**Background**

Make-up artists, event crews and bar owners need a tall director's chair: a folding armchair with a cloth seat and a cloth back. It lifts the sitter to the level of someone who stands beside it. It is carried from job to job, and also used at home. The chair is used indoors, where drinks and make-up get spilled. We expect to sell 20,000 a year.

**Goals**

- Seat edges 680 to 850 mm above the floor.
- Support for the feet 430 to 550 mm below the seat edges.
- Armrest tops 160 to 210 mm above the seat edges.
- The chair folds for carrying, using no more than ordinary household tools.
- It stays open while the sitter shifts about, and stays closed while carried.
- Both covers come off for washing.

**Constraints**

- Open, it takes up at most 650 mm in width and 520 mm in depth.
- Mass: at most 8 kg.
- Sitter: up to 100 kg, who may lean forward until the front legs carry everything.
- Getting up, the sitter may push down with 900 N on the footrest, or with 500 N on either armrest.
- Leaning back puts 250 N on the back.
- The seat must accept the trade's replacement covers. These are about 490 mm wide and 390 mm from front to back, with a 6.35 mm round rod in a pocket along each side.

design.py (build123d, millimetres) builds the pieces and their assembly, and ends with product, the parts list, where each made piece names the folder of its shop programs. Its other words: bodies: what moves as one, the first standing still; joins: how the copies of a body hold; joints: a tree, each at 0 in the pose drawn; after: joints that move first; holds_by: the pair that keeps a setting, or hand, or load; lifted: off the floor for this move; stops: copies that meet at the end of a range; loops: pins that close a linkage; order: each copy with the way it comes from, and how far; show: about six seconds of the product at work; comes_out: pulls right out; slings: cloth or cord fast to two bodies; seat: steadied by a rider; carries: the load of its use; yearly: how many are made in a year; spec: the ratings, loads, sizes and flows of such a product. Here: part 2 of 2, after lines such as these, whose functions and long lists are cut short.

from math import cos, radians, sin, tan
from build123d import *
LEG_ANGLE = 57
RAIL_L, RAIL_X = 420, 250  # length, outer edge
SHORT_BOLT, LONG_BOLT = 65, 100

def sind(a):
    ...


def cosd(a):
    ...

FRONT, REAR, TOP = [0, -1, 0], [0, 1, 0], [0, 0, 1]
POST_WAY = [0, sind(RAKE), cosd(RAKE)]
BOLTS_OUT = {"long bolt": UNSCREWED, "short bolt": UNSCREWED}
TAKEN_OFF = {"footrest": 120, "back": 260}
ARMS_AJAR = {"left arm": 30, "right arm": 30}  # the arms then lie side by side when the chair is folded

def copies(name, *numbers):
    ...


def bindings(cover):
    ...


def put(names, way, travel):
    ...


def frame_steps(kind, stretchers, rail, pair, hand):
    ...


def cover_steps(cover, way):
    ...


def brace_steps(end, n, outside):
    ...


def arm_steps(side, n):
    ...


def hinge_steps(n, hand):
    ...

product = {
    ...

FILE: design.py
    "slings": [[cloth, "outer frame", "inner frame"] for cloth in ("Seat-1", *bindings("Seat"))],

    "order": [
        *frame_steps("outer", copies("Long stretcher", 1, 2), "Left seat rail-1", (1, 2), -1),
        {"group": "inner frame", "steps": frame_steps("inner", copies("Short stretcher", 1, 2), "Right seat rail-1", (3, 4), 1)},
        put("@inner frame", [cosd(LEG_ANGLE), 0, sind(LEG_ANGLE)], 600),
        put(copies("Pivot spacer", 1, 2), TOP, 70),
        put("Thin washer-1", REAR, 20), put("Thin washer-2", FRONT, 20), put("Wave washer-1", REAR, 20), put("Wave washer-2", FRONT, 20),
        put("Wave washer-3", REAR, 20), put("Wave washer-4", FRONT, 20), put("Pivot rivet-1", FRONT, 70), put("Pivot rivet-2", REAR, 70),
        {"group": "front brace", "steps": brace_steps("Front", 1, FRONT)}, put("@front brace", TOP, 80),
        {"group": "rear brace", "steps": brace_steps("Rear", 2, REAR)}, put("@rear brace", TOP, 80),
        put(copies("Washer", 1, 2, 3, 4), TOP, 60), put("Washer-5", REAR, 20), put("Washer-6", FRONT, 20),
        put(["Outer brace rivet-1", "Inner brace rivet-1"], FRONT, 40), put(["Outer brace rivet-2", "Inner brace rivet-2"], REAR, 40),
        {"group": "seat", "steps": [*cover_steps("Seat", FRONT), put(copies("Seat rod", 1, 2), FRONT, RAIL_L)]}, put("@seat", FRONT, RAIL_L + 10),
        {"group": "left arm", "steps": arm_steps("Left", 1)}, put("@left arm", TOP, 30), *hinge_steps(1, -1),
        {"group": "right arm", "steps": arm_steps("Right", 2)}, put("@right arm", TOP, 30), *hinge_steps(2, 1),
        {"group": "back", "steps": cover_steps("Back", POST_WAY)}, put("@back", POST_WAY, 200),
        {"group": "footrest", "steps": [{"put": ["Footrest-1"]}, *[put(copies(name, 1, 2), FRONT, 30) for name in ("Nut washer", "Cap nut")]]},
        put("@footrest", FRONT, 50), put(copies("Bolt washer", 1, 2), REAR, 20), put(["Long bolt-1", "Short bolt-1"], REAR, LONG_BOLT + 10),
    ],
    "show": [
        {"move": BOLTS_OUT, "seconds": 0.5}, {"move": TAKEN_OFF, "seconds": 0.8},
        {"move": dict.fromkeys(ARMS_AJAR, 180), "seconds": 1}, {"move": ARMS_AJAR, "seconds": 0.8},
        {"move": {"fold": 115}, "seconds": 1.7}, {"move": {"fold": 0}, "seconds": 1.4},
        {"move": dict.fromkeys(ARMS_AJAR, 0), "seconds": 0.3}, {"move": dict.fromkeys(TAKEN_OFF, 0), "seconds": 0.5},
        {"move": dict.fromkeys(BOLTS_OUT, 0), "seconds": 0.3},
    ],
    "carries": [{"on": ["Seat-1"], "newtons": 1110}],
    # The sitter pushes on the footrest to get up.
    "spec": {"size": [563, 464, 1155], "grams": 6960,
             "loads": [{"on": "Footrest-1", "newtons": 1000}, {"on": "Back-1", "newtons": 300, "way": REAR}]},
}
